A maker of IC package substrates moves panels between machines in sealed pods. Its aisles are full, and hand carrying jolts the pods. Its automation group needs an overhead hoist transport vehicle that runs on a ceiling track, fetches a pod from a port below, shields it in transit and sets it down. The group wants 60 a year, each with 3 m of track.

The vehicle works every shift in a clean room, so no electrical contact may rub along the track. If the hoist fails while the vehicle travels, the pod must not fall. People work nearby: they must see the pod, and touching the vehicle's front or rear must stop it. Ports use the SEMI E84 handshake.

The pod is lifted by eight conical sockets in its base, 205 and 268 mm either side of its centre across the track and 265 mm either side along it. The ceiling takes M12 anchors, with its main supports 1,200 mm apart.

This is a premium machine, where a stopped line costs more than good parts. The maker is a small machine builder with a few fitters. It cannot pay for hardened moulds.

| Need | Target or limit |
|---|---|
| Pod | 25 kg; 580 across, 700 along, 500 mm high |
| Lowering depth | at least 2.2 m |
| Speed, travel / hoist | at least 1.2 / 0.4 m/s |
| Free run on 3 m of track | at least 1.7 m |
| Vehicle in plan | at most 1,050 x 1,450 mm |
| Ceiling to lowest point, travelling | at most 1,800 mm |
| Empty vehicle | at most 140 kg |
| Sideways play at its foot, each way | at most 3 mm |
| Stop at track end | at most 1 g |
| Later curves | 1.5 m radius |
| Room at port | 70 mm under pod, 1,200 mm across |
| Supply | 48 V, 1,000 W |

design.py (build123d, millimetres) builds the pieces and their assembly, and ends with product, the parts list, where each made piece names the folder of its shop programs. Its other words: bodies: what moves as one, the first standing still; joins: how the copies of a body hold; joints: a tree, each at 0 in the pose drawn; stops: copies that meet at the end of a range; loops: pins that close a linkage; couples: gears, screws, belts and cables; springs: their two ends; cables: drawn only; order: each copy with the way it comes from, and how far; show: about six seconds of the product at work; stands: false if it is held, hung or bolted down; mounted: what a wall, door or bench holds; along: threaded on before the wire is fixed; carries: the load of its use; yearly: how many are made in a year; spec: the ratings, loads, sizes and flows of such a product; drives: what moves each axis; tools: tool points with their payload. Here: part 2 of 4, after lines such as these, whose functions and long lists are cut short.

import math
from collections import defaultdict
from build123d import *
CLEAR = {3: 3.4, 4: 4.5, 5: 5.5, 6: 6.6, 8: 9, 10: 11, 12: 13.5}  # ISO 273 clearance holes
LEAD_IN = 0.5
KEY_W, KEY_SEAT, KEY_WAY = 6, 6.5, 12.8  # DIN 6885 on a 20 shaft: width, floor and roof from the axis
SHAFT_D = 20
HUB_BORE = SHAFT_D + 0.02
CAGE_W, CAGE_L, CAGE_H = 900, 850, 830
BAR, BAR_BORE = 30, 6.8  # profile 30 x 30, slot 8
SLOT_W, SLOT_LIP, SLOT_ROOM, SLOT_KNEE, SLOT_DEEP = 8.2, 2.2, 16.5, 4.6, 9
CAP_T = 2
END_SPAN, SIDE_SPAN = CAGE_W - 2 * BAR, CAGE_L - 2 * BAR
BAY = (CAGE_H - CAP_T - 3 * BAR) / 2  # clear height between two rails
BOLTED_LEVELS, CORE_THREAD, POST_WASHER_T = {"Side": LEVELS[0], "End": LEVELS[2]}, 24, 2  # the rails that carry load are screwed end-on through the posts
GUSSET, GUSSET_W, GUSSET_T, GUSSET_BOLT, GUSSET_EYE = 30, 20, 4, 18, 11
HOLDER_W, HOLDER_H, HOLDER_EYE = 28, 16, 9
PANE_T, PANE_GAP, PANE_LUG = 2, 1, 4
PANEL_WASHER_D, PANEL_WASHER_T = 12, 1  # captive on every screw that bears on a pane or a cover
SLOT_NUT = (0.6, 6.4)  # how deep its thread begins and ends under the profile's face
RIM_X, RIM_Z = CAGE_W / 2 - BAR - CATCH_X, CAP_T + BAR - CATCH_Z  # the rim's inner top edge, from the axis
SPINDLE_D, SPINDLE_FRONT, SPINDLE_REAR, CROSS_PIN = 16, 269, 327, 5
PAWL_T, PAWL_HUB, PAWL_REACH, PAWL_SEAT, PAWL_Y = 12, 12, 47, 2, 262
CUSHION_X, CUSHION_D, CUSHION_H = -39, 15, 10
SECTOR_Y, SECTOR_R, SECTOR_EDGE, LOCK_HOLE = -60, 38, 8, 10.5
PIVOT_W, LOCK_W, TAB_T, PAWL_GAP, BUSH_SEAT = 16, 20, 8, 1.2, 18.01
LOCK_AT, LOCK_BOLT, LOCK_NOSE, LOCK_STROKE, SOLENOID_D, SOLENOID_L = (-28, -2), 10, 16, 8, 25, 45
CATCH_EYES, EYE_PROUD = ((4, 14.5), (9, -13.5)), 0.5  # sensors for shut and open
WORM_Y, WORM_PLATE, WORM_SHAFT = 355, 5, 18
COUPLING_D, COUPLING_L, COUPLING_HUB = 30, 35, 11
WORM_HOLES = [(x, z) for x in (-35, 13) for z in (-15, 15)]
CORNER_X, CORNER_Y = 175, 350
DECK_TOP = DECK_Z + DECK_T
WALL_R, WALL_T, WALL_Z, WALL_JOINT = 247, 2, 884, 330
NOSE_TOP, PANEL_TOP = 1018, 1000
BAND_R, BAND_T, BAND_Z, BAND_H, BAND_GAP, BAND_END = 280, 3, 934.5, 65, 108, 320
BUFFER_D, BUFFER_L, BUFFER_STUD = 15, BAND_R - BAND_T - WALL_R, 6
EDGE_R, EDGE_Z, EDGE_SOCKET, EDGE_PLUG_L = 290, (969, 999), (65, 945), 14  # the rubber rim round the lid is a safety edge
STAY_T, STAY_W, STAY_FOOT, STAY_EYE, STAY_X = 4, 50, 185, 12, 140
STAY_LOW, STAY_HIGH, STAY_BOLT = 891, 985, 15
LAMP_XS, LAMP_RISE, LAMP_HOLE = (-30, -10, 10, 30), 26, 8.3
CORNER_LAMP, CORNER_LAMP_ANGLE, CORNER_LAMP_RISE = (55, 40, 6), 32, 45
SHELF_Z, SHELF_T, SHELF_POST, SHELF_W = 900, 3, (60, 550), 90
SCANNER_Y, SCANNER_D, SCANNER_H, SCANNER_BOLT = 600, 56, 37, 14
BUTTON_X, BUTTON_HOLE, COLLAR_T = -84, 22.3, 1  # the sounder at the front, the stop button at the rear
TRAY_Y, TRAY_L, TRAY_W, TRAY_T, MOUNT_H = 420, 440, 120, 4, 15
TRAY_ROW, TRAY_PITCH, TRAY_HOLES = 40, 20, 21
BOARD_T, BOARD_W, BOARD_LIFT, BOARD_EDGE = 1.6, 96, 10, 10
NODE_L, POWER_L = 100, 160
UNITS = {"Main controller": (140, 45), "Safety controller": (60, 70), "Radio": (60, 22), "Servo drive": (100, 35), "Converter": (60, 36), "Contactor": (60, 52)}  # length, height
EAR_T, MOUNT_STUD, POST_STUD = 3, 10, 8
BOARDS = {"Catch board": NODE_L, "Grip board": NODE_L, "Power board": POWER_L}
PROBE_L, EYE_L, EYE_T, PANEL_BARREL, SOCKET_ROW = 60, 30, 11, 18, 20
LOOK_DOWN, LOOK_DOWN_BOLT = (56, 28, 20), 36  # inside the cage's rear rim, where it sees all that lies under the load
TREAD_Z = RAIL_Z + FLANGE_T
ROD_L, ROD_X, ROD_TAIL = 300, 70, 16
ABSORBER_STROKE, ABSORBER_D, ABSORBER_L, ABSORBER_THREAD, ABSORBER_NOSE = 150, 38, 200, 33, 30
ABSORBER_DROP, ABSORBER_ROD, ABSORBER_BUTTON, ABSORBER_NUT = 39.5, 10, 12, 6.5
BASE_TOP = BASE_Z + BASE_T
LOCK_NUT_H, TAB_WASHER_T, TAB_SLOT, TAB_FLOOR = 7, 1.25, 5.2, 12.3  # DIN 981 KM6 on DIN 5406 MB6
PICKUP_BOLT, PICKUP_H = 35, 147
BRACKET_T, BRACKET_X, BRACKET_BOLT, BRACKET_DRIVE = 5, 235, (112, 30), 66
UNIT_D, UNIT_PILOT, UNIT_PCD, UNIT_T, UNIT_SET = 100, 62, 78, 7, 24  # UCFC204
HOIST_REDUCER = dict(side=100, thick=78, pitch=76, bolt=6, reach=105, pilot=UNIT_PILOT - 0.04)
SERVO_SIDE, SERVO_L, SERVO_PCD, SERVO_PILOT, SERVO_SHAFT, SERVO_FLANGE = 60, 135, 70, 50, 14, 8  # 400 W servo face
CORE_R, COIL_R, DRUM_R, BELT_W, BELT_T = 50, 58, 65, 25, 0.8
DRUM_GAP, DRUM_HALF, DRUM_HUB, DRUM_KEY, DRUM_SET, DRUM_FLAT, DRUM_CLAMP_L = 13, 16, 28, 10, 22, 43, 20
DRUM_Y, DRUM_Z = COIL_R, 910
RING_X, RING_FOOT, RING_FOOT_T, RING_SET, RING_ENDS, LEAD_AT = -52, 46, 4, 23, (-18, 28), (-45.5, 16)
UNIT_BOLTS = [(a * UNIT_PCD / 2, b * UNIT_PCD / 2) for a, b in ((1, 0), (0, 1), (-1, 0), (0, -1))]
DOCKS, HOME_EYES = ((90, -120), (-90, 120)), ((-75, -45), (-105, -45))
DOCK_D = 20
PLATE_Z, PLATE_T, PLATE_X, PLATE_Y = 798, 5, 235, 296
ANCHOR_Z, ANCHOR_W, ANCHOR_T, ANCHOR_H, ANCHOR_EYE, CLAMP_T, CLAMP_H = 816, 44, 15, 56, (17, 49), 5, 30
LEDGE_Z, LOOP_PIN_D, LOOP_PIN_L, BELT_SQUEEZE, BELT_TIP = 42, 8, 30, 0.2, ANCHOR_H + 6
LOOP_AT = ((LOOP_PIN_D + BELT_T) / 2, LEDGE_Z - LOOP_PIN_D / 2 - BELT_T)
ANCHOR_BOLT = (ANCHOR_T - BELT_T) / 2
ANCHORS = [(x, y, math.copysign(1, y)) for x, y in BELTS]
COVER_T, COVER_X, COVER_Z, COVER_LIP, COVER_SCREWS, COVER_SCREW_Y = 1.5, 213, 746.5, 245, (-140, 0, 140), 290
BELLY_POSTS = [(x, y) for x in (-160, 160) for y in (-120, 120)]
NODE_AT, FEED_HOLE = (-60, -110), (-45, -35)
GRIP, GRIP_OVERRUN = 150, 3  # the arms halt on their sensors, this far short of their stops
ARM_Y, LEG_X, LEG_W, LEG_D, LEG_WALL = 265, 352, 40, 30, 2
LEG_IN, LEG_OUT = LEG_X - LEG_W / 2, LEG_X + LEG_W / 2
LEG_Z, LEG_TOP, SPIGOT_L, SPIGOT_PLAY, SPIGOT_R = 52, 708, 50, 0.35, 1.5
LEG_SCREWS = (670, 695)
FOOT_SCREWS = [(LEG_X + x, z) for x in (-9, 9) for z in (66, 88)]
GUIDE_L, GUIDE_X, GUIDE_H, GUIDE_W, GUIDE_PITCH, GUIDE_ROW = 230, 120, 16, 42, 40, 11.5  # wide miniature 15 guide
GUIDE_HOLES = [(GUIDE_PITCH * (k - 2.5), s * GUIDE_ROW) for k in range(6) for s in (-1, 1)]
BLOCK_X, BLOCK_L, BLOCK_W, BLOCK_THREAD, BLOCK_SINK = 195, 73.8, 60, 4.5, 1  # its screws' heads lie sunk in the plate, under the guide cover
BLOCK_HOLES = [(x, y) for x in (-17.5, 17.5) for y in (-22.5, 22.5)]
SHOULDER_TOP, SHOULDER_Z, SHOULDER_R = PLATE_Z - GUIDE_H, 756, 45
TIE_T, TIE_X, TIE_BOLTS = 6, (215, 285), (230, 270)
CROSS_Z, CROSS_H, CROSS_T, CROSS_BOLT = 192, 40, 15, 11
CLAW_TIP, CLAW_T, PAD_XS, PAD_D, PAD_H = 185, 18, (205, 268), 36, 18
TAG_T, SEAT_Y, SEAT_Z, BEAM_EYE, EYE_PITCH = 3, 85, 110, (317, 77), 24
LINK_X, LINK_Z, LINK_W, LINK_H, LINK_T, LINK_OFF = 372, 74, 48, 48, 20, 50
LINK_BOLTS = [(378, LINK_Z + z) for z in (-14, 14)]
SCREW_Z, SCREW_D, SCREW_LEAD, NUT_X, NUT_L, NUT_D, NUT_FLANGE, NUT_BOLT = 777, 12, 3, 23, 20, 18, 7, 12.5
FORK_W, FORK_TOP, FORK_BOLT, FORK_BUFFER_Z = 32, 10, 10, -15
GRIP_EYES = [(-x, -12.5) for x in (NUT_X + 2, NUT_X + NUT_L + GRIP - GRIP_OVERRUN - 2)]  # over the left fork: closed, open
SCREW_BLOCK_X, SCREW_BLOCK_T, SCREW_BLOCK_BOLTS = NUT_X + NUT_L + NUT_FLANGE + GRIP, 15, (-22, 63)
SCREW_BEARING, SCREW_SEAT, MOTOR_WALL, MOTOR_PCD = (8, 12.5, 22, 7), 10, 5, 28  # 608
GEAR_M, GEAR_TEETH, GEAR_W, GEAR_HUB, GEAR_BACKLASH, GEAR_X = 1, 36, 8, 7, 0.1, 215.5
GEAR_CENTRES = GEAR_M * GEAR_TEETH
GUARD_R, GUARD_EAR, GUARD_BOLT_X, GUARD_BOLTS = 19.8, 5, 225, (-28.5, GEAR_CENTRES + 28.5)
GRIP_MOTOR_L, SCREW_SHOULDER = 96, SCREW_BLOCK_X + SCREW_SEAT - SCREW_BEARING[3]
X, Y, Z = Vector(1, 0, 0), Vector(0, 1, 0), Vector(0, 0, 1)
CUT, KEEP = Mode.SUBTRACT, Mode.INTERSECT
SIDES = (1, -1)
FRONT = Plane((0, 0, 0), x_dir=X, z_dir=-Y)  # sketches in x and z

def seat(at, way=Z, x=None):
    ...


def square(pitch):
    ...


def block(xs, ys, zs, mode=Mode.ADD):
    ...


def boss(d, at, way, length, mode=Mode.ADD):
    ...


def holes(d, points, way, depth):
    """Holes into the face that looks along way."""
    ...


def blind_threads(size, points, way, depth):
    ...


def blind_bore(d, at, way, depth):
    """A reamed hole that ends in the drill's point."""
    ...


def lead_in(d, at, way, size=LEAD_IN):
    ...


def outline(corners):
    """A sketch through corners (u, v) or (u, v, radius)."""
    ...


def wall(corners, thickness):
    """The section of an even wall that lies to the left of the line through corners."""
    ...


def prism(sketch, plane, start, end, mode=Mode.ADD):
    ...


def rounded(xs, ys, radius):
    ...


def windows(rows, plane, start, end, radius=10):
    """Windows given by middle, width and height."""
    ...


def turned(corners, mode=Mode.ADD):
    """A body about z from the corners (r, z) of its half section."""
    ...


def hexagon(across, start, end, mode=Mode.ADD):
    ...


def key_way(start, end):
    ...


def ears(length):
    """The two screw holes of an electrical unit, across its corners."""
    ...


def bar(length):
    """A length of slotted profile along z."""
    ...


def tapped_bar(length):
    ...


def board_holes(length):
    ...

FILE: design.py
def make_nose_wall():
    x, y, end = CORNER_X + WALL_R, CORNER_Y + WALL_R, WALL_JOINT + 0.5
    with BuildPart() as nose:
        prism(wall([(-x, -end), (-x, -y, WALL_R), (x, -y, WALL_R), (x, -end)], WALL_T), Plane.XY, WALL_Z, NOSE_TOP)
        prism(rounded((-SHELF_W / 2 - 3, SHELF_W / 2 + 3), (SHELF_Z - 6, SHELF_Z + 60), 4), FRONT, y - 5, y + 5, CUT)
        for s in SIDES:
            holes(CLEAR[4], [(s * (STAY_X - STAY_EYE), -y, z) for z in (STAY_LOW, STAY_HIGH)], -Y, WALL_T)
            holes(CLEAR[4], [(s * (STAY_X + STAY_EYE), -y, BAND_Z)], -Y, WALL_T)
            holes(CLEAR[4], [(s * x, -WALL_JOINT - STAY_EYE, z) for z in (BAND_Z, STAY_HIGH)], X * s, WALL_T)
        holes(BUTTON_HOLE, [(BUTTON_X, -y, BAND_Z)], -Y, WALL_T)
        holes(LAMP_HOLE, [(EDGE_SOCKET[0], -y, EDGE_SOCKET[1])], -Y, WALL_T)
    return nose.part


def make_side_panel():
    half = WALL_JOINT - 0.5
    with BuildPart() as panel:
        prism(rounded((-half, half), (WALL_Z, PANEL_TOP), 2), Plane.YZ, -WALL_T, 0)
        holes(CLEAR[4], [(0, s * (WALL_JOINT - STAY_EYE), z) for s in SIDES for z in (STAY_LOW, STAY_HIGH)], X, WALL_T)
    return panel.part


def make_stay():  # holds the walls over the deck
    r, knee = WALL_R - WALL_T, 40
    with BuildPart() as stay:
        prism(wall([(STAY_FOOT - 12, 0), (r - knee, 0, 2 * STAY_T), (r, knee, 2 * STAY_T), (r, PANEL_TOP - DECK_TOP)], STAY_T), FRONT, -STAY_W / 2, STAY_W / 2)
        holes(CLEAR[5], [(STAY_FOOT, s * STAY_BOLT, STAY_T) for s in SIDES], Z, STAY_T)
        holes(4, [(r, s * STAY_EYE, z - DECK_TOP) for s in SIDES for z in (STAY_LOW, BAND_Z, STAY_HIGH)], X, STAY_T)
    return stay.part


def shelf_plan():
    """A tongue that reaches out through the nose wall, from two posts on the deck."""
    x, y = SHELF_POST
    half = [(x + 10, -y + 10, 5), (x + 10, -y - 14, 5), (SHELF_W / 2, -y - 26, 5), (SHELF_W / 2, -SCANNER_Y - 29, 8)]
    return outline([*half, *((-u, v, r) for u, v, r in half[::-1])])


def make_scanner_shelf():
    with BuildPart() as shelf:
        prism(shelf_plan(), Plane.XY, 0, SHELF_T)
        holes(CLEAR[4], [(s * SHELF_POST[0], -SHELF_POST[1], SHELF_T) for s in SIDES], Z, SHELF_T)
        holes(CLEAR[3], [(s * SCANNER_BOLT, -SCANNER_Y - SCANNER_BOLT, SHELF_T) for s in SIDES], Z, SHELF_T)
    return shelf.part


# ---------------------------------------------------------------- cage and drop catches


def post_holes():
    """The mouth of each cross hole, and the way it looks."""
    return [(way * BAR / 2 + Z * (BOLTED_LEVELS[kind] - (CAGE_H + CAP_T) / 2), way) for kind, way in (("Side", Y), ("End", X))]


def make_post():
    with BuildPart() as post:
        add(bar(CAGE_H - CAP_T))
        for at, way in post_holes():
            holes(CLEAR[8], [at], way, BAR)
    return post.part


def make_end_rail():
    return tapped_bar(END_SPAN)


def make_side_rail():
    return tapped_bar(SIDE_SPAN)


def pane_holes(span):
    return [(a * (span / 2 - GUSSET_EYE), b * (BAY / 2 - GUSSET_EYE)) for a in SIDES for b in SIDES] + [(0, b * (BAY / 2 - HOLDER_EYE)) for b in SIDES]


def pane(span):
    with BuildPart() as sheet:
        with BuildSketch():
            RectangleRounded(span - 2 * PANE_GAP, BAY - 2 * PANE_GAP, 3)
            with Locations(*pane_holes(span)):
                Circle(2.6, mode=CUT)
        extrude(amount=PANE_T)
    return sheet.part


def make_end_pane():
    return pane(END_SPAN)


def make_side_pane():
    return pane(SIDE_SPAN)


def make_pawl():
    """About its spindle, shut. The tail stops on the cage's rim."""
    h, t = PAWL_HUB, PAWL_T / 2
    tail = [(h, -h, 9), (h, 1), (RIM_X, 4), (RIM_X, 10), (10, h)]
    with BuildPart() as pawl:
        prism(outline([*tail, (-16, h), (-26, PAWL_SEAT, 6), (-PAWL_REACH, PAWL_SEAT), (-PAWL_REACH, -h, 4)]), FRONT, -t, t)
        holes(SPINDLE_D + 0.03, [(0, t, 0)], Y, PAWL_T)
        blind_threads(4, [(CUSHION_X, 0, PAWL_SEAT)], Z, BUFFER_STUD + 2)
        holes(CROSS_PIN - 0.02, [(0, 0, h)], Z, 2 * h)
    return pawl.part


def make_lock_sector():
    """About its spindle, shut. It covers the bolt through the whole swing, so the bolt can shoot only into its hole."""
    h, t = PAWL_HUB, PAWL_T / 2
    with BuildPart() as sector:
        with BuildSketch(FRONT):
            Circle(SECTOR_R)
            with Locations((SECTOR_EDGE, -h)):
                Rectangle(2 * SECTOR_R, 2 * SECTOR_R, align=(Align.MAX, Align.MIN), mode=KEEP)
            Rectangle(2 * h, 2 * h, align=(Align.MIN, Align.MAX), mode=CUT)
            Circle(h)
        extrude(amount=t, both=True)
        holes(SPINDLE_D + 0.03, [(0, t, 0)], Y, PAWL_T)
        holes(LOCK_HOLE, [(LOCK_AT[0], t, LOCK_AT[1])], Y, PAWL_T)
        blind_bore(CROSS_PIN - 0.02, (0, 0, -h), -Z, 2 * h + 1)
    return sector.part


def make_catch_spindle():
    r = SPINDLE_D / 2
    with BuildPart() as spindle:
        boss(SPINDLE_D, (0, -SPINDLE_FRONT, 0), Y, SPINDLE_FRONT + SPINDLE_REAR)
        holes(CROSS_PIN - 0.02, [(0, y, r) for y in (-PAWL_Y, SECTOR_Y, PAWL_Y)], Z, SPINDLE_D)
    return spindle.part


def on_the_rim(left, thickness):
    """A block beside the cage's lower rim, with the tab by which it is bolted on top."""
    top, tip = RIM_Z + TAB_T, RIM_X + 23
    prism(outline([(left, -top, 5), (RIM_X, -top), (RIM_X, RIM_Z, 2), (tip, RIM_Z), (tip, top), (left, top, 5)]), FRONT, -thickness / 2, thickness / 2)
    block((RIM_X + 2, tip), (-PIVOT_W / 2, PIVOT_W / 2), (RIM_Z, top))
    holes(CLEAR[6], [(RIM_X + BAR / 2, 0, top)], Z, TAB_T)


def make_pivot_block():
    with BuildPart() as pivot:
        on_the_rim(-13, PIVOT_W)
        holes(BUSH_SEAT, [(0, PIVOT_W / 2, 0)], Y, PIVOT_W)
    return pivot.part


def make_lock_block():  # the spindle's middle bearing, with the lock and the sensors
    t = LOCK_W / 2
    with BuildPart() as lock:
        on_the_rim(-41, LOCK_W)
        holes(BUSH_SEAT, [(0, t, 0)], Y, LOCK_W)
        holes(LOCK_NOSE, [(LOCK_AT[0], t, LOCK_AT[1])], Y, LOCK_W)
        holes(5, [(x, t, z) for x, z in CATCH_EYES], Y, LOCK_W)
    return lock.part


def make_motor_bracket():
    t = WORM_PLATE / 2
    with BuildPart() as bracket:
        on_the_rim(-41, WORM_PLATE)
        holes(SPINDLE_D + 2, [(0, t, 0)], Y, WORM_PLATE)
        holes(CLEAR[4], [(x, t, z) for x, z in WORM_HOLES], Y, WORM_PLATE)
    return bracket.part


# ---------------------------------------------------------------- carriage and arms, drawn for the right arm


def block_bolts():
    return [(a * BLOCK_X + u, b * ARM_Y + v) for a in SIDES for b in SIDES for u, v in BLOCK_HOLES]


def make_carriage_plate():
    def top(points):
        return [(x, y, PLATE_T) for x, y in points]

    with BuildPart() as plate:
        prism(rounded((-PLATE_X, PLATE_X), (-PLATE_Y, PLATE_Y), 8), Plane.XY, 0, PLATE_T)
        windows([(0, s * 218, 220, 100) for s in SIDES], Plane.XY, 0, PLATE_T, 15)
        windows([(50, 90, 180, 90), (105, -58, 140, 76), (197, 140, 44, 110), (197, -140, 44, 110)], Plane.XY, 0, PLATE_T, 15)  # these balance the motor
        holes(CLEAR[4], top(block_bolts()), Z, PLATE_T)
        for at in top(block_bolts()):
            lead_in(CLEAR[4], at, Z, 2.25 + BLOCK_SINK)  # ISO 10642 M4
        holes(CLEAR[8], top((x, y + s * ANCHOR_BOLT) for x, y, s in ANCHORS), Z, PLATE_T)
        holes(CLEAR[5], top((s * (SCREW_BLOCK_X + SCREW_BLOCK_T / 2), s * y) for y in SCREW_BLOCK_BOLTS for s in SIDES), Z, PLATE_T)
        holes(DOCK_D + 2.01, top(DOCKS), Z, PLATE_T)
        holes(5, top(GRIP_EYES), Z, PLATE_T)
        holes(16, top([FEED_HOLE]), Z, PLATE_T)
        small = [*BELLY_POSTS, *((GUARD_BOLT_X, y) for y in GUARD_BOLTS), *((x, s * COVER_SCREW_Y) for x in COVER_SCREWS for s in SIDES), *((NODE_AT[0] + x, NODE_AT[1] + y) for x, y in board_holes(NODE_L))]
        holes(4, top(small), Z, PLATE_T)
    return plate.part


def make_guide_cover():
    y, top, r = PLATE_Y + 3.5, PLATE_Z + PLATE_T + COVER_T - COVER_Z, 2 * COVER_T
    with BuildPart() as cover:
        prism(wall([(COVER_LIP, 0), (y, 0, r), (y, top, r), (COVER_SCREW_Y - 7, top)], COVER_T), Plane.YZ, -COVER_X, COVER_X)
        holes(CLEAR[4], [(x, COVER_SCREW_Y, top) for x in COVER_SCREWS], Z, COVER_T)
    return cover.part


def make_belly_cover():
    with BuildPart() as cover:
        prism(rounded((-COVER_X, COVER_X), (1 - COVER_LIP, COVER_LIP - 1), 3), Plane.XY, 0, COVER_T)
        holes(CLEAR[4], [(x, y, COVER_T) for x, y in BELLY_POSTS], Z, COVER_T)
    return cover.part


def make_belt_anchor():
    """The belt is looped round a pin in the pocket. Its pull draws the pin up under the ledge, where it jams the tail."""
    face, half, room = -BELT_T / 2, LOOP_PIN_L / 2 + 1, LOOP_PIN_D + 2 * BELT_T + 0.2
    with BuildPart() as anchor:
        prism(rounded((-ANCHOR_W / 2, ANCHOR_W / 2), (0, ANCHOR_H), 4), FRONT, -face - ANCHOR_T, -face)
        prism(rounded((-half, half), (LEDGE_Z - room, LEDGE_Z), 3.1), FRONT, -face - room, -face, CUT)
        block((-DRUM_GAP, DRUM_GAP), (face, face + 2 * BELT_T - BELT_SQUEEZE), (LEDGE_Z - 1, ANCHOR_H), CUT)
        holes(4, [(s * ANCHOR_EYE[0], face, ANCHOR_EYE[1]) for s in SIDES], -Y, ANCHOR_T)
        blind_threads(8, [(0, ANCHOR_BOLT, 0)], -Z, 22)
    return anchor.part


def make_belt_clamp():  # shuts the anchor's pocket, and squeezes both layers of the belt
    with BuildPart() as clamp:
        prism(rounded((-ANCHOR_W / 2 - 1, ANCHOR_W / 2 + 1), (ANCHOR_H - CLAMP_H, ANCHOR_H), 3), Plane.XY, 0, CLAMP_T)
        holes(CLEAR[4], [(s * ANCHOR_EYE[0], ANCHOR_EYE[1], CLAMP_T) for s in SIDES], Z, CLAMP_T)
    return clamp.part


def spigot(start, end, middle=LEG_X):
    """What plugs into a leg's tube, with room for the tolerance of the extrusion."""
    a, b = LEG_W / 2 - LEG_WALL - SPIGOT_PLAY, LEG_D / 2 - LEG_WALL - SPIGOT_PLAY
    tip = end + math.copysign(1, start - end)
    with BuildPart() as plug:
        prism(rounded((middle - a, middle + a), (-b, b), SPIGOT_R), Plane.XY, *sorted((start, end)))
        for s in SIDES:
            prism(outline([(middle + s * a, tip), (middle + s * a, end), (middle + s * (a - 1), end)]), FRONT, -b, b, CUT)
    return plug.part


def make_shoulder():
    """From its top face, which carries the guide rail. The slope on its outer corner leads a swaying carriage into the cage."""
    tail, under, foot = GUIDE_X - GUIDE_L / 2, SHOULDER_Z - SHOULDER_TOP, LEG_TOP - SHOULDER_TOP
    with BuildPart() as shoulder:
        side = [(tail, 0), (tail, -18, 3), (TIE_X[0] - 14, -18, 12), (TIE_X[0] - 4, under), (LEG_IN, under, SHOULDER_R), (LEG_IN, foot), (LEG_OUT, foot), (LEG_OUT, -30, 20), (LEG_OUT - 12, 0, 4)]
        prism(outline(side), FRONT, -LEG_D / 2, LEG_D / 2)
        block((tail, GUIDE_X + GUIDE_L / 2), (-GUIDE_W / 2, GUIDE_W / 2), (-12, 0))  # the guide rail's seat
        add(spigot(foot, foot - SPIGOT_L, LEG_X + SPIGOT_PLAY))  # it bears on the wall that is screwed to it
        blind_threads(4, [(GUIDE_X + x, y, 0) for x, y in GUIDE_HOLES], Z, 8)
        blind_threads(5, [(x, 0, under) for x in TIE_BOLTS], -Z, 12)
        blind_threads(5, [(LEG_OUT - LEG_WALL, 0, z - SHOULDER_TOP) for z in LEG_SCREWS], X, 12)
    return shoulder.part


def make_right_leg():
    """As seen from outside its arm. The cross bar's screws go in through the far wall, and clamp the near one only."""
    with BuildPart() as leg:
        with BuildSketch():
            Rectangle(LEG_W, LEG_D)
            Rectangle(LEG_W - 2 * LEG_WALL, LEG_D - 2 * LEG_WALL, mode=CUT)
        extrude(amount=LEG_TOP - LEG_Z)
        holes(CLEAR[5], [(LEG_W / 2, 0, z - LEG_Z) for z in LEG_SCREWS], X, LEG_WALL)
        holes(CLEAR[4], [(x - LEG_X, LEG_D / 2, z - LEG_Z) for x, z in FOOT_SCREWS], Y, LEG_D)
        for d, s in ((9, 1), (CLEAR[5], -1)):
            holes(d, [((CROSS_T - LEG_W) / 2, s * LEG_D / 2, CROSS_Z + z * CROSS_BOLT - LEG_Z) for z in SIDES], Y * s, LEG_WALL)
    return leg.part


def make_left_leg():
    return mirror(make_right_leg(), Plane.XZ)


def make_claw():
    """From its top face."""
    with BuildPart() as claw:
        prism(outline([(CLAW_TIP, 0, 2), (CLAW_TIP, -10, 3), (260, -CLAW_T, 50), (LEG_OUT, -CLAW_T, 4), (LEG_OUT, 0)]), FRONT, -LEG_D / 2, LEG_D / 2)
        add(spigot(0, SPIGOT_L))
        holes(4, [(x, LEG_D / 2, z - LEG_Z) for x, z in FOOT_SCREWS], Y, LEG_D)
        holes(10, [(x, 0, 0) for x in PAD_XS], Z, CLAW_T)
    return claw.part


def make_pad():  # a cone that finds its socket under the pod
    with BuildPart() as pad:
        turned([(0, -11), (3.8, -11), (5, -9.8), (5, -3), (3.9, -3), (3.9, 0), (PAD_D / 2, 0), (PAD_D / 2, 5), (8, PAD_H, 6), (0, PAD_H)])
    return pad.part


def make_cross_bar():
    half = ARM_Y - LEG_D / 2
    with BuildPart() as cross:
        Box(CROSS_T, 2 * half, CROSS_H)
        for s in SIDES:
            blind_threads(5, [(0, s * half, z * CROSS_BOLT) for z in SIDES], Y * s, 12)
        holes(4, [(CROSS_T / 2, a * SEAT_Y, b * CROSS_BOLT) for a in SIDES for b in SIDES], X, CROSS_T)
    return cross.part


def make_tie_plate():
    y, w = ARM_Y + LEG_D / 2, FORK_W / 2
    half = [(NUT_X, -w, 3), (TIE_X[0], -w, 20), (TIE_X[0], -y, 3), (TIE_X[1], -y, 3)]
    with BuildPart() as tie:
        prism(outline([*half, *((u, -v, r) for u, v, r in half[::-1])]), Plane.XY, -TIE_T, 0)
        holes(CLEAR[5], [(x, s * ARM_Y, 0) for x in TIE_BOLTS for s in SIDES], Z, TIE_T)
        for s in SIDES:
            holes(CLEAR[4], [(NUT_X + NUT_L / 2, s * FORK_BOLT, 0)], Z, TIE_T)
            lead_in(CLEAR[4], (NUT_X + NUT_L / 2, s * FORK_BOLT, -TIE_T), -Z, 2.25)  # ISO 10642 M4
    return tie.part


def make_nut_fork():
    """About the lead screw."""
    w, r, low, top = FORK_W / 2, NUT_D / 2 + 0.05, SHOULDER_Z - SCREW_Z, FORK_TOP
    with BuildPart() as fork:
        prism(outline([(-w, low), (w, low), (w, top, 2), (r + 1, top), (r, top - 1), (r, 0), (-r, 0), (-r, top - 1), (-r - 1, top), (-w, top, 2)]), Plane.YZ, 0, NUT_L)
        holes(2 * r, [(NUT_L, 0, 0)], X, NUT_L)
        blind_threads(3, [(NUT_L, s * NUT_BOLT, 0) for s in SIDES], X, 9)
        blind_threads(4, [(NUT_L / 2, s * FORK_BOLT, low) for s in SIDES], -Z, 8)
        blind_threads(4, [(0, 0, FORK_BUFFER_Z)], -X, MOUNT_STUD + 2)
    return fork.part


def motor_bolts():
    return square(MOTOR_PCD / math.sqrt(2))


def make_screw_block():
    """About the lead screw, from its inner face."""
    t, top, d = SCREW_BLOCK_T, PLATE_Z - SCREW_Z, SCREW_BEARING[2] + 0.03
    with BuildPart() as part:
        a, b = SCREW_BLOCK_BOLTS[0] - 7, SCREW_BLOCK_BOLTS[1] + 7
        prism(outline([(a, -19, 5), (b, -19, 5), (b, top), (a, top)]), Plane.YZ, 0, t)
        block((0, t - MOTOR_WALL), (GEAR_CENTRES - 19, GEAR_CENTRES + 19), (-19, top), CUT)
        holes(d, [(0, 0, 0)], -X, SCREW_SEAT)
        lead_in(d, (0, 0, 0), -X)
        holes(18, [(0, 0, 0)], -X, t)
        holes(d, [(t, GEAR_CENTRES, 0)], X, MOTOR_WALL)
        holes(CLEAR[3], [(t, GEAR_CENTRES + y, z) for y, z in motor_bolts()], X, MOTOR_WALL)
        blind_threads(5, [(t / 2, y, top) for y in SCREW_BLOCK_BOLTS], Z, 13)
    return part.part


def spur_gear():
    pitch = GEAR_M * GEAR_TEETH / 2
    base, root, tip = pitch * math.cos(math.radians(20)), pitch - 1.25 * GEAR_M, pitch + GEAR_M

    def involute(r):
        pressure = math.acos(min(base / r, 1))
        return math.tan(pressure) - pressure

    def flank(r, tooth, side):
        angle = 2 * math.pi * tooth / GEAR_TEETH + side * ((math.pi * GEAR_M / 2 - GEAR_BACKLASH) / (2 * pitch) + involute(pitch) - involute(r))
        return r * math.cos(angle), r * math.sin(angle)

    with BuildPart() as gear:
        with BuildSketch(Plane.XY.offset(GEAR_HUB)):
            with BuildLine():
                for k in range(GEAR_TEETH):
                    for side in SIDES:
                        ThreePointArc(*(flank(r, k, side) for r in (root, pitch, tip)))
                    Line(flank(tip, k, -1), flank(tip, k, 1))
                    Line(flank(root, k, 1), flank(root, k + 1, -1))
            make_face()
        extrude(amount=GEAR_W)
        boss(18, (0, 0, 0), Z, GEAR_HUB)
        holes(8.02, [(0, 0, 0)], -Z, GEAR_HUB + GEAR_W)
        lead_in(8.02, (0, 0, 0), -Z)
        holes(4, [(9, 0, GEAR_HUB / 2)], X, 9)
    return gear.part


def make_screw_gear():
    return spur_gear()


def make_motor_gear():
    return spur_gear()


def make_gear_guard():
    """About the lead screw, from the gears' hubs; the carriage plate closes it from above."""
    top, deep, (a, b) = PLATE_Z - SCREW_Z, GEAR_HUB + GEAR_W + 1.5, GUARD_BOLTS
    half = GUARD_R + 3
    with BuildPart() as guard:
        prism(outline([(-half, -20, 8), (GEAR_CENTRES + half, -20, 8), (GEAR_CENTRES + half, top), (-half, top)]), Plane.YZ, 0, deep + 3)
        block((0, deep + 3), (a - 5.5, b + 5.5), (top - GUARD_EAR, top))
        block((0, deep), (-GUARD_R, GEAR_CENTRES + GUARD_R), (0, top), CUT)
        for y in (0, GEAR_CENTRES):
            holes(2 * GUARD_R, [(0, y, 0)], -X, deep)
            block((0, deep), (y - 5.5, y + 5.5), (-21, 0), CUT)
        holes(CLEAR[4], [(GUARD_BOLT_X - GEAR_X, y, top) for y in GUARD_BOLTS], Z, GUARD_EAR)
    return guard.part


def foot_tag(corners, size, points):
    """A plate under the four screws at a leg's foot, with holes for what it carries."""
    with BuildPart() as tag:
        prism(outline(corners), FRONT, -TAG_T / 2, TAG_T / 2)
        holes(CLEAR[4], [(x, TAG_T / 2, z) for x, z in FOOT_SCREWS], Y, TAG_T)
        holes(size, [(x, TAG_T / 2, z) for x, z in points], Y, TAG_T)
    return tag.part


def make_link_plate():
    corners = [(322, 42, 3), (385, 42, 3), (385, 95, 3), (372, 104, 3), (322, 104, 3)]
    return foot_tag(corners, 4, LINK_BOLTS)


def make_beam_plate():
    return foot_tag([(305, 58, 3), (370, 58, 3), (370, 96, 3), (305, 96, 3)], 3, [(BEAM_EYE[0], BEAM_EYE[1] + s * EYE_PITCH / 2) for s in SIDES])


def make_seat_strip():
    with BuildPart() as strip:
        prism(rounded((-10, 10), (66 - CROSS_Z, CROSS_H / 2), 3), Plane.YZ, 0, TAG_T)
        holes(CLEAR[4], [(TAG_T, 0, s * CROSS_BOLT) for s in SIDES], X, TAG_T)
        holes(3, [(TAG_T, 0, SEAT_Z - CROSS_Z + s * EYE_PITCH / 2) for s in SIDES], X, TAG_T)
    return strip.part


# ---------------------------------------------------------------- standard parts

# Head diameter, head height and key size
HEADS = {
    "ISO4762": {3: (5.5, 3, 2.5), 4: (7, 4, 3), 5: (8.5, 5, 4), 6: (10, 6, 5), 8: (13, 8, 6), 10: (16, 10, 8)},
    "ISO7380": {3: (5.7, 1.65, 2), 4: (7.6, 2.2, 2.5), 5: (9.5, 2.75, 3), 6: (10.5, 3.3, 4), 8: (14, 4.4, 5)},
}
STANDARDS = {"Cap screw": "ISO4762", "Button screw": "ISO7380", "Countersunk screw": "ISO10642", "Set screw": "ISO4026"}


def shank(d, length):
    c = min(0.12 * d, 0.6)
    return [(0, -length), (d / 2 - c, -length), (d / 2, c - length)]


def make_cap_screw(d, length):
    across, high, key = HEADS["ISO4762"][d]
    with BuildPart() as screw:
        turned([*shank(d, length), (d / 2, 0), (across / 2, 0), (across / 2, 0.9 * high), (0.45 * across, high), (0, high)])
        hexagon(key, 0.45 * high, high, CUT)
    return screw.part


def make_button_screw(d, length):
    across, high, key = HEADS["ISO7380"][d]
    with BuildPart() as screw:
        turned([*shank(d, length), (d / 2, 0), (across / 2, 0), (across / 2, 0.15 * high), (0.43 * across, 0.5 * high), (0.62 * key, high), (0, high)])
        hexagon(key, 0.4 * high, high, CUT)
    return screw.part


def make_panel_screw(d, length):
    """From under its captive washer."""
    with BuildPart() as screw:
        with Locations((0, 0, PANEL_WASHER_T)):
            add(make_button_screw(d, length))
        boss(PANEL_WASHER_D, (0, 0, 0), Z, PANEL_WASHER_T)
    return screw.part


def make_countersunk_screw(d, length):
    with BuildPart() as screw:
        turned([*shank(d, length), (d / 2, -0.62 * d), (1.12 * d, 0), (0, 0)])
        hexagon(0.625 * d, -0.44 * d, 0, CUT)
    return screw.part


def make_set_screw(d, length):
    with BuildPart() as screw:
        turned([*shank(d, length), (d / 2, 0), (0, 0)])
        hexagon(d / 2, -0.4 * length, 0, CUT)
    return screw.part


def make_hanger_rod():
    with BuildPart() as rod:
        turned([*shank(12, ROD_L), (6, 0), (0, 0)])
    return rod.part


def make_nut(d, across, high):
    with BuildPart() as nut:
        hexagon(across, 0, high)
        boss(d, (0, 0, 0), Z, high, CUT)
    return nut.part


def make_ring(bore, outside, high, start=0):
    with BuildPart() as ring:
        boss(outside, (0, 0, start), Z, high)
        boss(bore, (0, 0, start), Z, high, CUT)
    return ring.part


def make_lock_nut():  # DIN 981 KM6
    with BuildPart() as nut:
        turned([(15, 0), (22.5, 0), (22.5, 5), (19, LOCK_NUT_H), (15, LOCK_NUT_H)])
        with PolarLocations(22.5, 4):
            Box(4, 5, 2 * LOCK_NUT_H, mode=CUT)
    return nut.part


def make_tab_washer():
    t = TAB_WASHER_T
    with BuildPart() as washer:
        turned([(15, 0), (19, 0), (24.5, -2.5), (24.5, t - 2.5), (19, t), (15, t)])
        with PolarLocations(24.5, 13):
            Box(9, 5, 10, mode=CUT)
        block((TAB_FLOOR + 0.2, 16), (-2.5, 2.5), (0, t))
    return washer.part


def make_slot_nut():
    """From the profile's face; the slot runs along x."""
    top, bottom = SLOT_NUT
    half = [(3.9, -top), (3.9, -SLOT_LIP), (6.75, -SLOT_LIP), (6.75, -SLOT_KNEE), (5, -bottom)]
    with BuildPart() as nut:
        prism(outline([*half, *((-u, v) for u, v in half[::-1])]), Plane.YZ, -8, 8)
        holes(6, [(0, 0, 0)], Z, bottom)
    return nut.part


def make_pin(d, length):
    r, c = d / 2, d / 10
    with BuildPart() as pin:
        turned([(0, 0), (r - c, 0), (r, c), (r, length - c), (r - c, length), (0, length)])
    return pin.part


def make_key(length):
    """As it lies in a shaft along z."""
    with BuildPart() as key:
        with BuildSketch(Plane.YZ.offset(KEY_SEAT)):
            SlotOverall(length, KEY_W, rotation=90)
        extrude(amount=KEY_W)
    return key.part


def make_inner_ring(bearing):
    a, b, w, c = bearing[0] / 2, bearing[1] / 2, bearing[3], 0.4
    with BuildPart() as ring:
        turned([(a + c, 0), (b, 0), (b, w), (a + c, w), (a, w - c), (a, c)])
    return ring.part


def make_outer_ring(bearing):
    a, b, w = bearing[1] / 2, bearing[2] / 2, bearing[3]
    seal = a + 0.6 * (b - a)
    with BuildPart() as ring:
        turned([(a, 0.3), (seal, 0.3), (seal, 0), (b, 0), (b, w), (seal, w), (seal, w - 0.3), (a, w - 0.3)])
    return ring.part


def make_bush(bore, length):
    """From under its flange."""
    r, outside = bore / 2 + 0.03, bore / 2 + 1.03
    with BuildPart() as bush:
        turned([(r, -length), (outside, -length), (outside, 0), (bore / 2 + 4, 0), (bore / 2 + 4, 1), (r, 1)])
    return bush.part

def make_grommet(hole, panel, bore):
    r = hole / 2
    with BuildPart() as grommet:
        turned([(bore / 2, -1.5), (r + 0.8, -1.5), (r + 0.8, 0), (r, 0), (r, panel), (r + 2, panel), (r + 2, panel + 1.5), (bore / 2, panel + 1.5)])
    return grommet.part


def make_standoff(length):
    with BuildPart() as post:
        hexagon(7, 0, length)
        boss(4, (0, 0, 0), -Z, POST_STUD)
        holes(4, [(0, 0, length)], Z, min(length - 2, 10))
    return post.part


def make_buffer(d, length, size, stud, tapped=0):
    with BuildPart() as buffer:
        turned([*shank(size, stud), (size / 2, 0), (d / 2, 0), (d / 2, length, 1), (0, length)])
        if tapped:
            holes(size, [(0, 0, length)], Z, tapped)
    return buffer.part


def make_gusset():
    """In the corner of a bay, with a tapped cheek for the pane toward +z."""
    g, t, w = GUSSET, GUSSET_T, GUSSET_W / 2
    with BuildPart() as gusset:
        prism(outline([(0, 0), (g, 0), (g, t), (t, t), (t, g), (0, g)]), Plane.XY, -w, w)
        prism(outline([(0, 0), (g, 0), (g, t), (t, g), (0, g)]), Plane.XY, w - PANE_LUG, w)
        holes(CLEAR[6], [(GUSSET_BOLT, t, 0)], Y, t)
        holes(CLEAR[6], [(t, GUSSET_BOLT, 0)], X, t)
        holes(4, [(GUSSET_EYE, GUSSET_EYE, w)], Z, PANE_LUG)
    return gusset.part


def make_pane_holder():
    a, w = HOLDER_W / 2, GUSSET_W / 2
    with BuildPart() as holder:
        block((-a, a), (0, GUSSET_T), (-w, w))
        prism(outline([(-a, 0), (a, 0), (a, HOLDER_H, 3), (-a, HOLDER_H, 3)]), Plane.XY, w - PANE_LUG, w)
        holes(CLEAR[6], [(0, GUSSET_T, 0)], Y, GUSSET_T)
        holes(4, [(0, HOLDER_EYE, w)], Z, PANE_LUG)
    return holder.part


def make_post_cap():
    with BuildPart() as cap:
        prism(rounded((-BAR / 2, BAR / 2), (-BAR / 2, BAR / 2), 2), Plane.XY, 0, CAP_T)
        turned([*shank(BAR_BORE + 0.08, 10), (BAR_BORE / 2 + 0.04, 0), (0, 0)])
    return cap.part


# ---------------------------------------------------------------- bought drives and bearings

SERVO_BOLTS = square(SERVO_PCD / math.sqrt(2))
SERVO_SOCKET = (SERVO_SIDE / 2 + 12, 0, 25 - SERVO_L)


def make_servo():
    """From its flange; the shaft points along +z."""
    a = SERVO_SIDE / 2
    with BuildPart() as servo:
        prism(rounded((-a, a), (-a, a), 4), Plane.XY, -SERVO_L, 0)
        with Locations(*[(x, y, -SERVO_FLANGE) for x, y in square(SERVO_SIDE)]):
            Box(21, 21, SERVO_L, align=(Align.CENTER, Align.CENTER, Align.MAX), mode=CUT)
        boss(SERVO_PILOT, (0, 0, 0), Z, 3)
        boss(20, SERVO_SOCKET, -X, 12)
        holes(CLEAR[5], [(x, y, 0) for x, y in SERVO_BOLTS], Z, SERVO_FLANGE)
        holes(SERVO_SHAFT + 0.1, [(0, 0, 3)], Z, 20)
        holes(31, [(0, 0, -15)], Z, 61)
    return servo.part


def make_servo_rotor():
    r = SERVO_SHAFT / 2
    with BuildPart() as rotor:
        turned([(0, -75.9), (15, -75.9), (15, -15.1), (r, -15.1), (r, 29.5), (r - 0.5, 30), (0, 30)])
        block((0, r + 2), (-2.5, 2.5), (8, 28))
    return rotor.part


def make_reducer(side, thick, pitch, bolt, reach, pilot):
    """From its mounting face; the hollow shaft runs along z, and the servo sits at +x."""
    a, n, mid = side / 2, SERVO_SIDE / 2, thick / 2
    with BuildPart() as case:
        prism(rounded((-a, a), (-a, a), 8), Plane.XY, 0, thick)
        prism(rounded((-n, n), (mid - n, mid + n), 4), Plane.YZ, a - 4, reach)
        boss(pilot, (0, 0, 0), -Z, 3)
        holes(30.1, [(0, 0, thick)], Z, thick + 3)
        holes(38.1, [(0, 0, thick - 8)], Z, thick - 16)
        holes(CLEAR[bolt], [(x, y, thick) for x, y in square(pitch)], Z, thick)
        holes(SERVO_PILOT + 0.04, [(reach, 0, mid)], X, 4)
        holes(24.1, [(reach, 0, mid)], X, reach - 10)
        holes(30.1, [(reach - 14.9, 0, mid)], X, 10.2)
        holes(5, [(reach, y, mid + z) for y, z in SERVO_BOLTS], X, 12)
    return case.part


def make_reducer_output(thick, **_):
    r = SHAFT_D / 2
    with BuildPart() as sleeve:
        turned([(r, 0), (15, 0), (15, 8.1), (19, 8.1), (19, thick - 8.1), (15, thick - 8.1), (15, thick), (r, thick)])
        key_way(0, thick)
    return sleeve.part


def make_reducer_input(reach, **_):
    """From the servo's flange."""
    r = SERVO_SHAFT / 2
    with BuildPart() as sleeve:
        turned([(r, 5), (12, 5), (12, 15), (15, 15), (15, 25), (12, 25), (12, reach - 19.5), (0, reach - 19.5), (0, 31), (r, 31)])
        block((0, r + 2.3), (-2.5, 2.5), (5, 31), CUT)
    return sleeve.part


def make_flange_unit():
    r, pilot = UNIT_D / 2, UNIT_PILOT / 2 - 0.01
    with BuildPart() as housing:
        turned([(14.1, -5), (pilot - LEAD_IN, -5), (pilot, LEAD_IN - 5), (pilot, 0), (r, 0), (r, UNIT_T), (30, UNIT_T), (30, 20.5, 2), (14.1, 20.5)])
        holes(12, [(x, y, UNIT_T) for x, y in UNIT_BOLTS], Z, UNIT_T)
    return housing.part


def make_flange_unit_ring():
    with BuildPart() as ring:
        add(make_ring(SHAFT_D, 28.2, 31, -2.7))
        holes(6, [(15, 0, UNIT_SET)], X, 15)
    return ring.part


def make_slip_ring():
    """About the shaft, which carries it; two rubber mounts under its foot, toward -x, keep it from turning."""
    drop = DRUM_Z - DECK_TOP - MOUNT_H
    with BuildPart() as stator:
        boss(70, (0, 0, -18), Z, 36)
        block((-drop, 0), (-20, 20), (-12, 12))
        block((-drop, RING_FOOT_T - drop), (-RING_FOOT - 8, RING_FOOT + 8), (-12, 12))
        holes(34.1, [(0, 0, 18)], Z, 36)
        holes(44.1, [(0, 0, 12.1)], Z, 24.2)
        holes(CLEAR[4], [(RING_FOOT_T - drop, s * RING_FOOT, 0) for s in SIDES], X, RING_FOOT_T)
    return stator.part


def make_slip_ring_rotor():
    r, (a, b) = HUB_BORE / 2, RING_ENDS
    with BuildPart() as rotor:
        turned([(r, a), (17, a), (17, -12), (22, -12), (22, 12), (17, 12), (17, b), (r, b)])
        key_way(a, b)
        holes(4, [(-17, 0, RING_SET)], -X, 10)
    return rotor.part


def make_belt_tail():
    """The belt's inner end, at its full width on the drum's flat."""
    with BuildPart() as tail:
        block((-DRUM_FLAT - BELT_T, -DRUM_FLAT), (-DRUM_CLAMP_L / 2 - 2, CORE_R), (-BELT_W / 2, BELT_W / 2))
        Cylinder(CORE_R, BELT_W, mode=KEEP)
        holes(CLEAR[5], [(-DRUM_FLAT, 0, 0)], X, BELT_T)
    return tail.part


def make_belt_end():
    """The belt's outer end: down along the clamp, round the pin and up again."""
    (y, z), half = LOOP_AT, BELT_W / 2
    with BuildPart() as end:
        boss(LOOP_PIN_D + 2 * BELT_T, (-half, y, z), X, BELT_W)
        block((-half, half), (-BELT_T / 2, 1.5 * BELT_T), (z, BELT_TIP))
        block((-half, half), (0, y), (z, LEDGE_Z))
        holes(LOOP_PIN_D, [(half, y, z)], X, BELT_W)
    return end.part


def make_absorber():
    """From the shoulder behind its threaded nose, out of which the rod comes toward +z."""
    r, nose = ABSORBER_D / 2, ABSORBER_THREAD / 2
    with BuildPart() as body:
        turned([(0, -ABSORBER_L), (r, -ABSORBER_L, 2), (r, 0), (nose, 0), (nose, ABSORBER_NOSE - 1), (nose - 1, ABSORBER_NOSE), (0, ABSORBER_NOSE)])
        holes(ABSORBER_ROD + 0.06, [(0, 0, ABSORBER_NOSE)], Z, ABSORBER_NOSE)
        holes(20.06, [(0, 0, 0)], Z, ABSORBER_STROKE + 20)
    return body.part


def make_absorber_rod():
    r, neck = ABSORBER_ROD / 2, ABSORBER_NOSE + ABSORBER_STROKE
    with BuildPart() as rod:
        turned([(0, -15), (10, -15), (10, 0), (r, 0), (r, neck), (12.5, neck), (12.5, neck + ABSORBER_BUTTON, 2), (0, neck + ABSORBER_BUTTON)])
    return rod.part


def make_roller(d, length, rim=0):
    """What turns on a sleeve of 14; rim keeps a belt on it."""
    r, a, b = d / 2, 0.5, length - 0.5
    face = [(r + rim, a), (r + rim, a + 2), (r, a + 2), (r, b - 2), (r + rim, b - 2), (r + rim, b)] if rim else [(r, a, 1.5), (r, b, 1.5)]
    with BuildPart() as roller:
        turned([(7.05, a), *face, (7.05, b), (7.05, b - 2.4), (10.05, b - 2.4), (10.05, a + 2.4), (7.05, a + 2.4)])
    return roller.part


def make_sleeve(length):
    with BuildPart() as sleeve:
        turned([(4.02, 0), (7, 0), (7, 3), (10, 3), (10, length - 3), (7, length - 3), (7, length), (4.02, length)])
    return sleeve.part


def motor_shaft(length, flat):
    with BuildPart() as shaft:
        turned([(0, -9.9), (6, -9.9), (6, -4.1), (4, -4.1), (4, length - 0.5), (3.5, length), (0, length)])
        block((3, 4), (-4, 4), (length - flat, length), CUT)
    return shaft.part


def shaft_room():
    holes(8.06, [(0, 0, 3)], Z, 8)
    holes(12.2, [(0, 0, -4)], Z, 6)


def make_catch_motor():
    with BuildPart() as motor:
        prism(rounded((-40, 18), (-20, 20), 3), Plane.XY, -33, 0)
        boss(31.5, (-40, 0, -16.5), -X, 56)
        boss(13, (0, 0, 0), Z, 1)
        shaft_room()
        holes(4, [(x, y, 0) for x, y in WORM_HOLES], Z, 6.5)
    return motor.part


def make_catch_motor_shaft():
    return motor_shaft(WORM_SHAFT, 12)


COUPLING_SCREWS = (COUPLING_HUB / 2, COUPLING_L - COUPLING_HUB / 2)


def make_coupling():
    """From the spindle's end."""
    r, a, b, bore = COUPLING_D / 2, COUPLING_HUB, COUPLING_L - COUPLING_HUB, SPINDLE_D / 2 + 0.01
    with BuildPart() as coupling:
        turned([(bore, 0), (r, 0), (r, a), (r - 0.5, a), (r - 0.5, b), (r, b), (r, COUPLING_L), (4.01, COUPLING_L), (4.01, a + 1), (bore, a + 1)])
        holes(4, [(r, 0, z) for z in COUPLING_SCREWS], X, r)
    return coupling.part


def make_lock_solenoid():
    """From the end of its threaded nose, out of which the bolt comes toward +z."""
    with BuildPart() as solenoid:
        turned([(0, -LOCK_W - SOLENOID_L), (SOLENOID_D / 2, -LOCK_W - SOLENOID_L, 1), (SOLENOID_D / 2, -LOCK_W), (LOCK_NOSE / 2, -LOCK_W), (LOCK_NOSE / 2, 0), (0, 0)])
        holes(LOCK_BOLT + 0.06, [(0, 0, 0)], Z, 30)
        holes(16.06, [(0, 0, -30)], Z, 10 + LOCK_STROKE)
    return solenoid.part


def make_lock_bolt():
    r, tip = LOCK_BOLT / 2, LOCK_STROKE - 0.3
    with BuildPart() as bolt:
        turned([(0, -40), (8, -40), (8, -30), (r, -30), (r, tip - 1), (r - 1, tip), (0, tip)])
    return bolt.part


def make_grip_motor():
    with BuildPart() as motor:
        turned([(0, -GRIP_MOTOR_L), (15, -GRIP_MOTOR_L), (15, -83.5), (18, -83.5), (18, 0), (11, 0), (11, 2.5), (0, 2.5)])
        shaft_room()
        holes(3, [(x, y, 0) for x, y in motor_bolts()], Z, 7)
    return motor.part


def make_grip_motor_shaft():
    return motor_shaft(20, 15)


def make_lead_screw():
    end, r, j = GEAR_X + GEAR_HUB + GEAR_W, SCREW_D / 2, SCREW_BEARING[0] / 2
    collar = NUT_X - GRIP_OVERRUN - 2  # the forks' buffers meet first, so that the nuts cannot jam on it
    half = [(8, collar), (r, collar), (r, SCREW_SHOULDER), (j, SCREW_SHOULDER), (j, end - 0.5), (j - 0.5, end), (0, end)]
    with BuildPart() as screw:
        turned([*((u, -v) for u, v in half[::-1]), *half])
        block((3, 4), (-4, 4), (GEAR_X, end), CUT)
    return screw.part


def make_lead_nut():
    """Along x, as it sits in the fork."""
    end = NUT_L + NUT_FLANGE
    with BuildPart() as nut:
        boss(NUT_D, (0, 0, 0), X, NUT_L)
        boss(FORK_W + 1, (NUT_L, 0, 0), X, NUT_FLANGE)
        block((0, end), (-FORK_W, FORK_W), (-10, 10), KEEP)
        holes(SCREW_D + 0.1, [(end, 0, 0)], X, end)
        holes(CLEAR[3], [(end, s * NUT_BOLT, 0) for s in SIDES], X, NUT_FLANGE)
        holes(6, [(end, s * NUT_BOLT, 0) for s in SIDES], X, 3)
    return nut.part


def guide_section(play):
    w = GUIDE_W / 2
    half = [(w, -1), (w, 5), (w - 1.2, 6), (w - 1.2, 7), (w, 8), (w, 9.5 + play)]
    return outline([*((u + play, v) for u, v in half), *((-u - play, v) for u, v in half[::-1])])


def make_guide_rail():
    with BuildPart() as rail:
        prism(guide_section(0), Plane.YZ, -GUIDE_L / 2, GUIDE_L / 2)
        block((-GUIDE_L, GUIDE_L), (-GUIDE_W, GUIDE_W), (-1, 0), CUT)
        holes(4.5, [(x, y, 9.5) for x, y in GUIDE_HOLES], Z, 9.5)
        holes(8, [(x, y, 9.5) for x, y in GUIDE_HOLES], Z, 4.5)
    return rail.part


def make_guide_block():
    with BuildPart() as carriage:
        block((-BLOCK_L / 2, BLOCK_L / 2), (-BLOCK_W / 2, BLOCK_W / 2), (4, GUIDE_H))
        prism(guide_section(0.03), Plane.YZ, -BLOCK_L, BLOCK_L, CUT)
        holes(4, [(x, y, GUIDE_H) for x, y in BLOCK_HOLES], Z, BLOCK_THREAD)
    return carriage.part


# ---------------------------------------------------------------- bought electrics


def make_pickup():
    with BuildPart() as pickup:
        prism(rounded((-32, 32), (0, PICKUP_H), 5), FRONT, -50, 50)
        prism(rounded((-14, 14), (PICKUP_H - 55, PICKUP_H + 20), 10), FRONT, -50, 50, CUT)
        holes(6, [(0, s * PICKUP_BOLT, 0) for s in SIDES], -Z, 14)
    return pickup.part


def make_code_reader():  # looks past the wheel at the code tape on the rail's web
    with BuildPart() as reader:
        prism(outline([(-38, 0), (38, 0), (95, 52), (135, 52, 4), (135, 92, 4), (85, 92, 10), (15, 28, 10), (-38, 28, 4)]), Plane.YZ, -14, 14)
        boss(20, (-14, 115, TREAD_Z + 20 - BASE_TOP), -X, 3)
        holes(5, [(0, s * BRACKET_BOLT[1], 0) for s in SIDES], -Z, 12)
    return reader.part


def make_unit(name):  # a case on two ledges, with its sockets on top
    length, height = UNITS[name]
    a, b = length / 2 - 2, TRAY_ROW - 5
    with BuildPart() as unit:
        prism(rounded((-a, a), (-b, b), 3), Plane.XY, 2, height - 6)
        for s in SIDES:
            block((-a, a), (s * (b - 3), s * (TRAY_ROW + 5)), (0, EAR_T))
            block((4 - a, a - 4), (s * SOCKET_ROW - 7, s * SOCKET_ROW + 7), (height - 6, height))
        holes(CLEAR[4], [(x, y, EAR_T) for x, y in ears(length)], Z, EAR_T)
    return unit.part


def make_braking_resistor():
    with BuildPart() as resistor:
        prism(rounded((-48, 48), (-48, 48), 4), Plane.XY, 0, 4)
        prism(rounded((-48, 48), (-28, 28), 3), Plane.XY, 4, 22)
        holes(CLEAR[6], [(x, y, 4) for x, y in square(HOIST_REDUCER["pitch"])], Z, 4)
    return resistor.part


def make_scanner():
    r = SCANNER_D / 2
    with BuildPart() as scanner:
        turned([(0, 0), (r, 0), (r, 14, 2), (r - 3, 15), (r - 5, SCANNER_H - 8), (0, SCANNER_H - 8)])
        holes(3, [(s * SCANNER_BOLT, -SCANNER_BOLT, 0) for s in SIDES], -Z, 7)
    return scanner.part


def make_scanner_lamp():
    r = SCANNER_D / 2 - 5
    with BuildPart() as lamp:
        turned([(0, SCANNER_H - 8), (r, SCANNER_H - 8), (r - 1, SCANNER_H, 5), (0, SCANNER_H)])
    return lamp.part


def make_panel_fitting(size, head):
    """A threaded barrel through a panel, under a head with the corners (r, z)."""
    with BuildPart() as fitting:
        turned([*shank(size, PANEL_BARREL), (size / 2, 0), *head])
    return fitting.part


def make_pilot_lamp():
    return make_panel_fitting(8, [(5.5, 0), (5.5, 1), (3, 2.5), (0, 2.5)])


def make_corner_lamp():
    w, h, t = CORNER_LAMP
    with BuildPart() as lamp:
        prism(rounded((-w / 2, w / 2), (-h / 2, h / 2), 5), Plane.XY, 0, t)
        fillet(lamp.edges().group_by(Axis.Z)[-1], 2)
        turned([*shank(8, PANEL_BARREL), (4, 0), (0, 0)])
    return lamp.part


def make_edge_socket():
    return make_panel_fitting(8, [(5.5, 0), (5.5, 3), (4.5, 3), (4.5, EDGE_PLUG_L, 1.5), (0, EDGE_PLUG_L)])


def make_sounder():
    return make_panel_fitting(22, [(21, 0), (21, 14, 4), (0, 14)])


def make_aerial():
    return make_panel_fitting(12, [(8, 0), (8, 3), (5, 5), (4.5, 55, 4), (0, 55)])


def make_look_down_sensor():
    """From its back; the window is toward -y."""
    w, h, t = LOOK_DOWN
    with BuildPart() as sensor:
        prism(rounded((-LOOK_DOWN_BOLT - 8, LOOK_DOWN_BOLT + 8), (-8, 8), 4), Plane.XY, 0, GUSSET_T)
        prism(rounded((-w / 2, w / 2), (-h / 2, h / 2), 3), Plane.XY, 0, t)
        block((8 - w / 2, w / 2 - 8), (-h / 2, 0.5 - h / 2), (4, t - 3), CUT)
        holes(CLEAR[6], [(s * LOOK_DOWN_BOLT, 0, GUSSET_T) for s in SIDES], Z, GUSSET_T)
    return sensor.part


def make_stop_button():
    return make_panel_fitting(22, [(14.75, 0), (14.75, 9), (9, 9), (9, 16), (20, 16), (20, 30, 9), (0, 30)])


def make_stop_contacts():
    with BuildPart() as contacts:
        block((-15, 15), (-19, 19), (-47, -10))
        holes(22, [(0, 0, -10)], Z, PANEL_BARREL - 10)
    return contacts.part


def make_probe(d, length):  # an inductive sensor, from its sensing face
    with BuildPart() as probe:
        boss(d, (0, 0, 0), Z, length)
    return probe.part


def make_light_sensor():
    with BuildPart() as sensor:
        prism(rounded((-10, 10), (-15.5, 15.5), 1.5), Plane.XY, 0, EYE_T)
        holes(CLEAR[3], [(0, s * EYE_PITCH / 2, EYE_T) for s in SIDES], Z, EYE_T)
    return sensor.part


def make_port_link():
    with BuildPart() as link:
        prism(rounded((LINK_X - LINK_W / 2, LINK_X + LINK_W / 2), (LINK_Z - LINK_H / 2, LINK_Z + LINK_H / 2), 3), FRONT, -LINK_T, 0)
        holes(CLEAR[4], [(x, 0, z) for x, z in LINK_BOLTS], -Y, LINK_T)
    return link.part


# ---------------------------------------------------------------- where each copy sits, and the order of assembly

places, bodies = defaultdict(list), defaultdict(list)
joins, joints, couples, drives, stops, springs = [], [], [], [], [], []
HALF_TURN = Rot(0, 0, 180)
FACING = {1: Location(), -1: HALF_TURN}
HANDS, ENDS = {1: "right", -1: "left"}, {-1: "front", 1: "rear"}


def numbers(vector):
    return [round(c, 4) + 0 for c in vector]


class Stage:
    """Steps of assembly, with the frame and the body of what they put."""

    def __init__(self, body, frame=Location(), steps=None):
        self.body, self.frame, self.steps = body, frame, [] if steps is None else steps

    def at(self, place=Location(), body=None):
        """The same steps go on in another frame or body."""
        return Stage(body or self.body, self.frame * place, self.steps)

    def aside(self, place=Location(), body=None):
        """A group that is built on the bench."""
        return Stage(body or self.body, self.frame * place)

    def point(self, at):
        return (self.frame * Pos(at)).position

    def way(self, way):
        return self.point(way) - self.frame.position

    def copy(self, piece, place=Location(), body=None):
        places[piece].append(self.frame * place)
        name = f"{piece}-{len(places[piece])}"
        bodies[body or self.body].append(name)
        return name

    def step(self, copies, way=Z, travel=30, **more):
        self.steps.append({"put": copies, "from": numbers(self.way(way.normalized())), "travel": travel, **more})
        return copies

    def put(self, piece, place=Location(), way=Z, travel=30):
        return self.step([self.copy(piece, place)], way, travel)[0]

    def several(self, piece, points, way, travel=30):
        return self.step([self.copy(piece, seat(p, way)) for p in points], way, travel)

    def screws(self, piece, points, way, side_way=None):
        """side_way: from where the screws are brought over their holes, if not along them."""
        travel = int(piece.split("x")[-1]) + 5
        self.several(piece, points, way, travel)
        if side_way:
            self.steps[-1] = {"put": self.steps[-1]["put"], "path": [numbers(self.way(way * travel)), numbers(self.way(side_way))]}

    def unit(self, piece, other, body, place=Location(), way=Z, travel=30):
        """A bought unit: its fixed part, and the part that moves with another body."""
        return self.step([self.copy(piece, place), self.copy(other, place, body)], way, travel)

    def mount(self, group, way=Z, travel=30):
        first = group.steps[0]
        name = first["group"] + " set" if "group" in first else first["put"][0].lower().replace("-", " ")
        self.steps.append({"group": name, "steps": group.steps})
        self.step(["@" + name], way, travel)

    def joint(self, name, kind, on, at, axis, **more):
        """The joint by which this stage's body moves."""
        joints.append({"name": name, "type": kind, "on": on, "moves": self.body, "at": numbers(self.point(at)), "axis": numbers(self.way(axis)), **more})


def join(kind, piece, *others):
    joins.extend([piece, other, kind] for other in others)


def slotted(stage, piece, place, length):
    """A profile, into whose slots the nuts are slid before it is fitted."""
    profile = stage.aside(place)
    profile.name = profile.put(piece)
    profile.nuts = profile.step([], Z, length)
    return profile


def slot_screws(stage, screw, grip, way, seats, side_way=None):
    """Screws through grip into slot nuts; seats: each profile, with the point on its face."""
    for profile, at in seats:
        profile.nuts.append(Stage(stage.body).copy("Slot nut", seat(stage.point(at), stage.way(way), profile.way(Z))))
    stage.screws(screw, [Vector(at) + way * grip for _, at in seats], way, side_way)


def fit_gear_drive(stage, name, size, ratio, driven):
    """A reducer and its servo; the frame lies on the mounting face, with the key toward +y."""
    rotor, flange = f"{name.lower()} rotor", seat((size["reach"], 0, size["thick"] / 2), -X, Z)
    output = stage.copy(f"{name} reducer output", Rot(0, 0, 90), driven)
    inlet = stage.copy(f"{name} reducer input", flange, rotor)
    stage.step([stage.copy(f"{name} reducer"), output, inlet], Z, 90)
    stage.screws(f"Cap screw M{size['bolt']}x90", [(x, y, size["thick"]) for x, y in square(size["pitch"])], Z)
    motor = stage.at(flange)
    servo = motor.unit("Servo", "Servo rotor", rotor, way=-Z, travel=40)
    motor.screws("Cap screw M5x16", [(x, y, -SERVO_FLANGE) for x, y in SERVO_BOLTS], -Z)
    motor.at(body=rotor).joint(rotor, "hinge", stage.body, (0, 0, -10), Z)
    couples.append({"follows": rotor, "drive": driven, "ratio": ratio, "between": [inlet, output], "unit": True})
    return servo, output


def fit_unit(stage, name):
    stage.put(name)
    stage.screws("Cap screw M4x8", [(x, y, EAR_T) for x, y in ears(UNITS[name][0])], Z)


def fit_board(stage, name):
    points = board_holes(BOARDS[name])
    stage.several(f"Standoff {BOARD_LIFT}", [(x, y, 0) for x, y in points], Z)
    stage.put(name, Pos(0, 0, BOARD_LIFT))
    stage.screws("Button screw M4x6", [(x, y, BOARD_LIFT + BOARD_T) for x, y in points], Z)


def fit_in_panel(stage, piece, nut, points, way, panel):
    stage.several(piece, points, way)
    stage.several(nut, [Vector(p) - way * panel for p in points], -way, PANEL_BARREL)
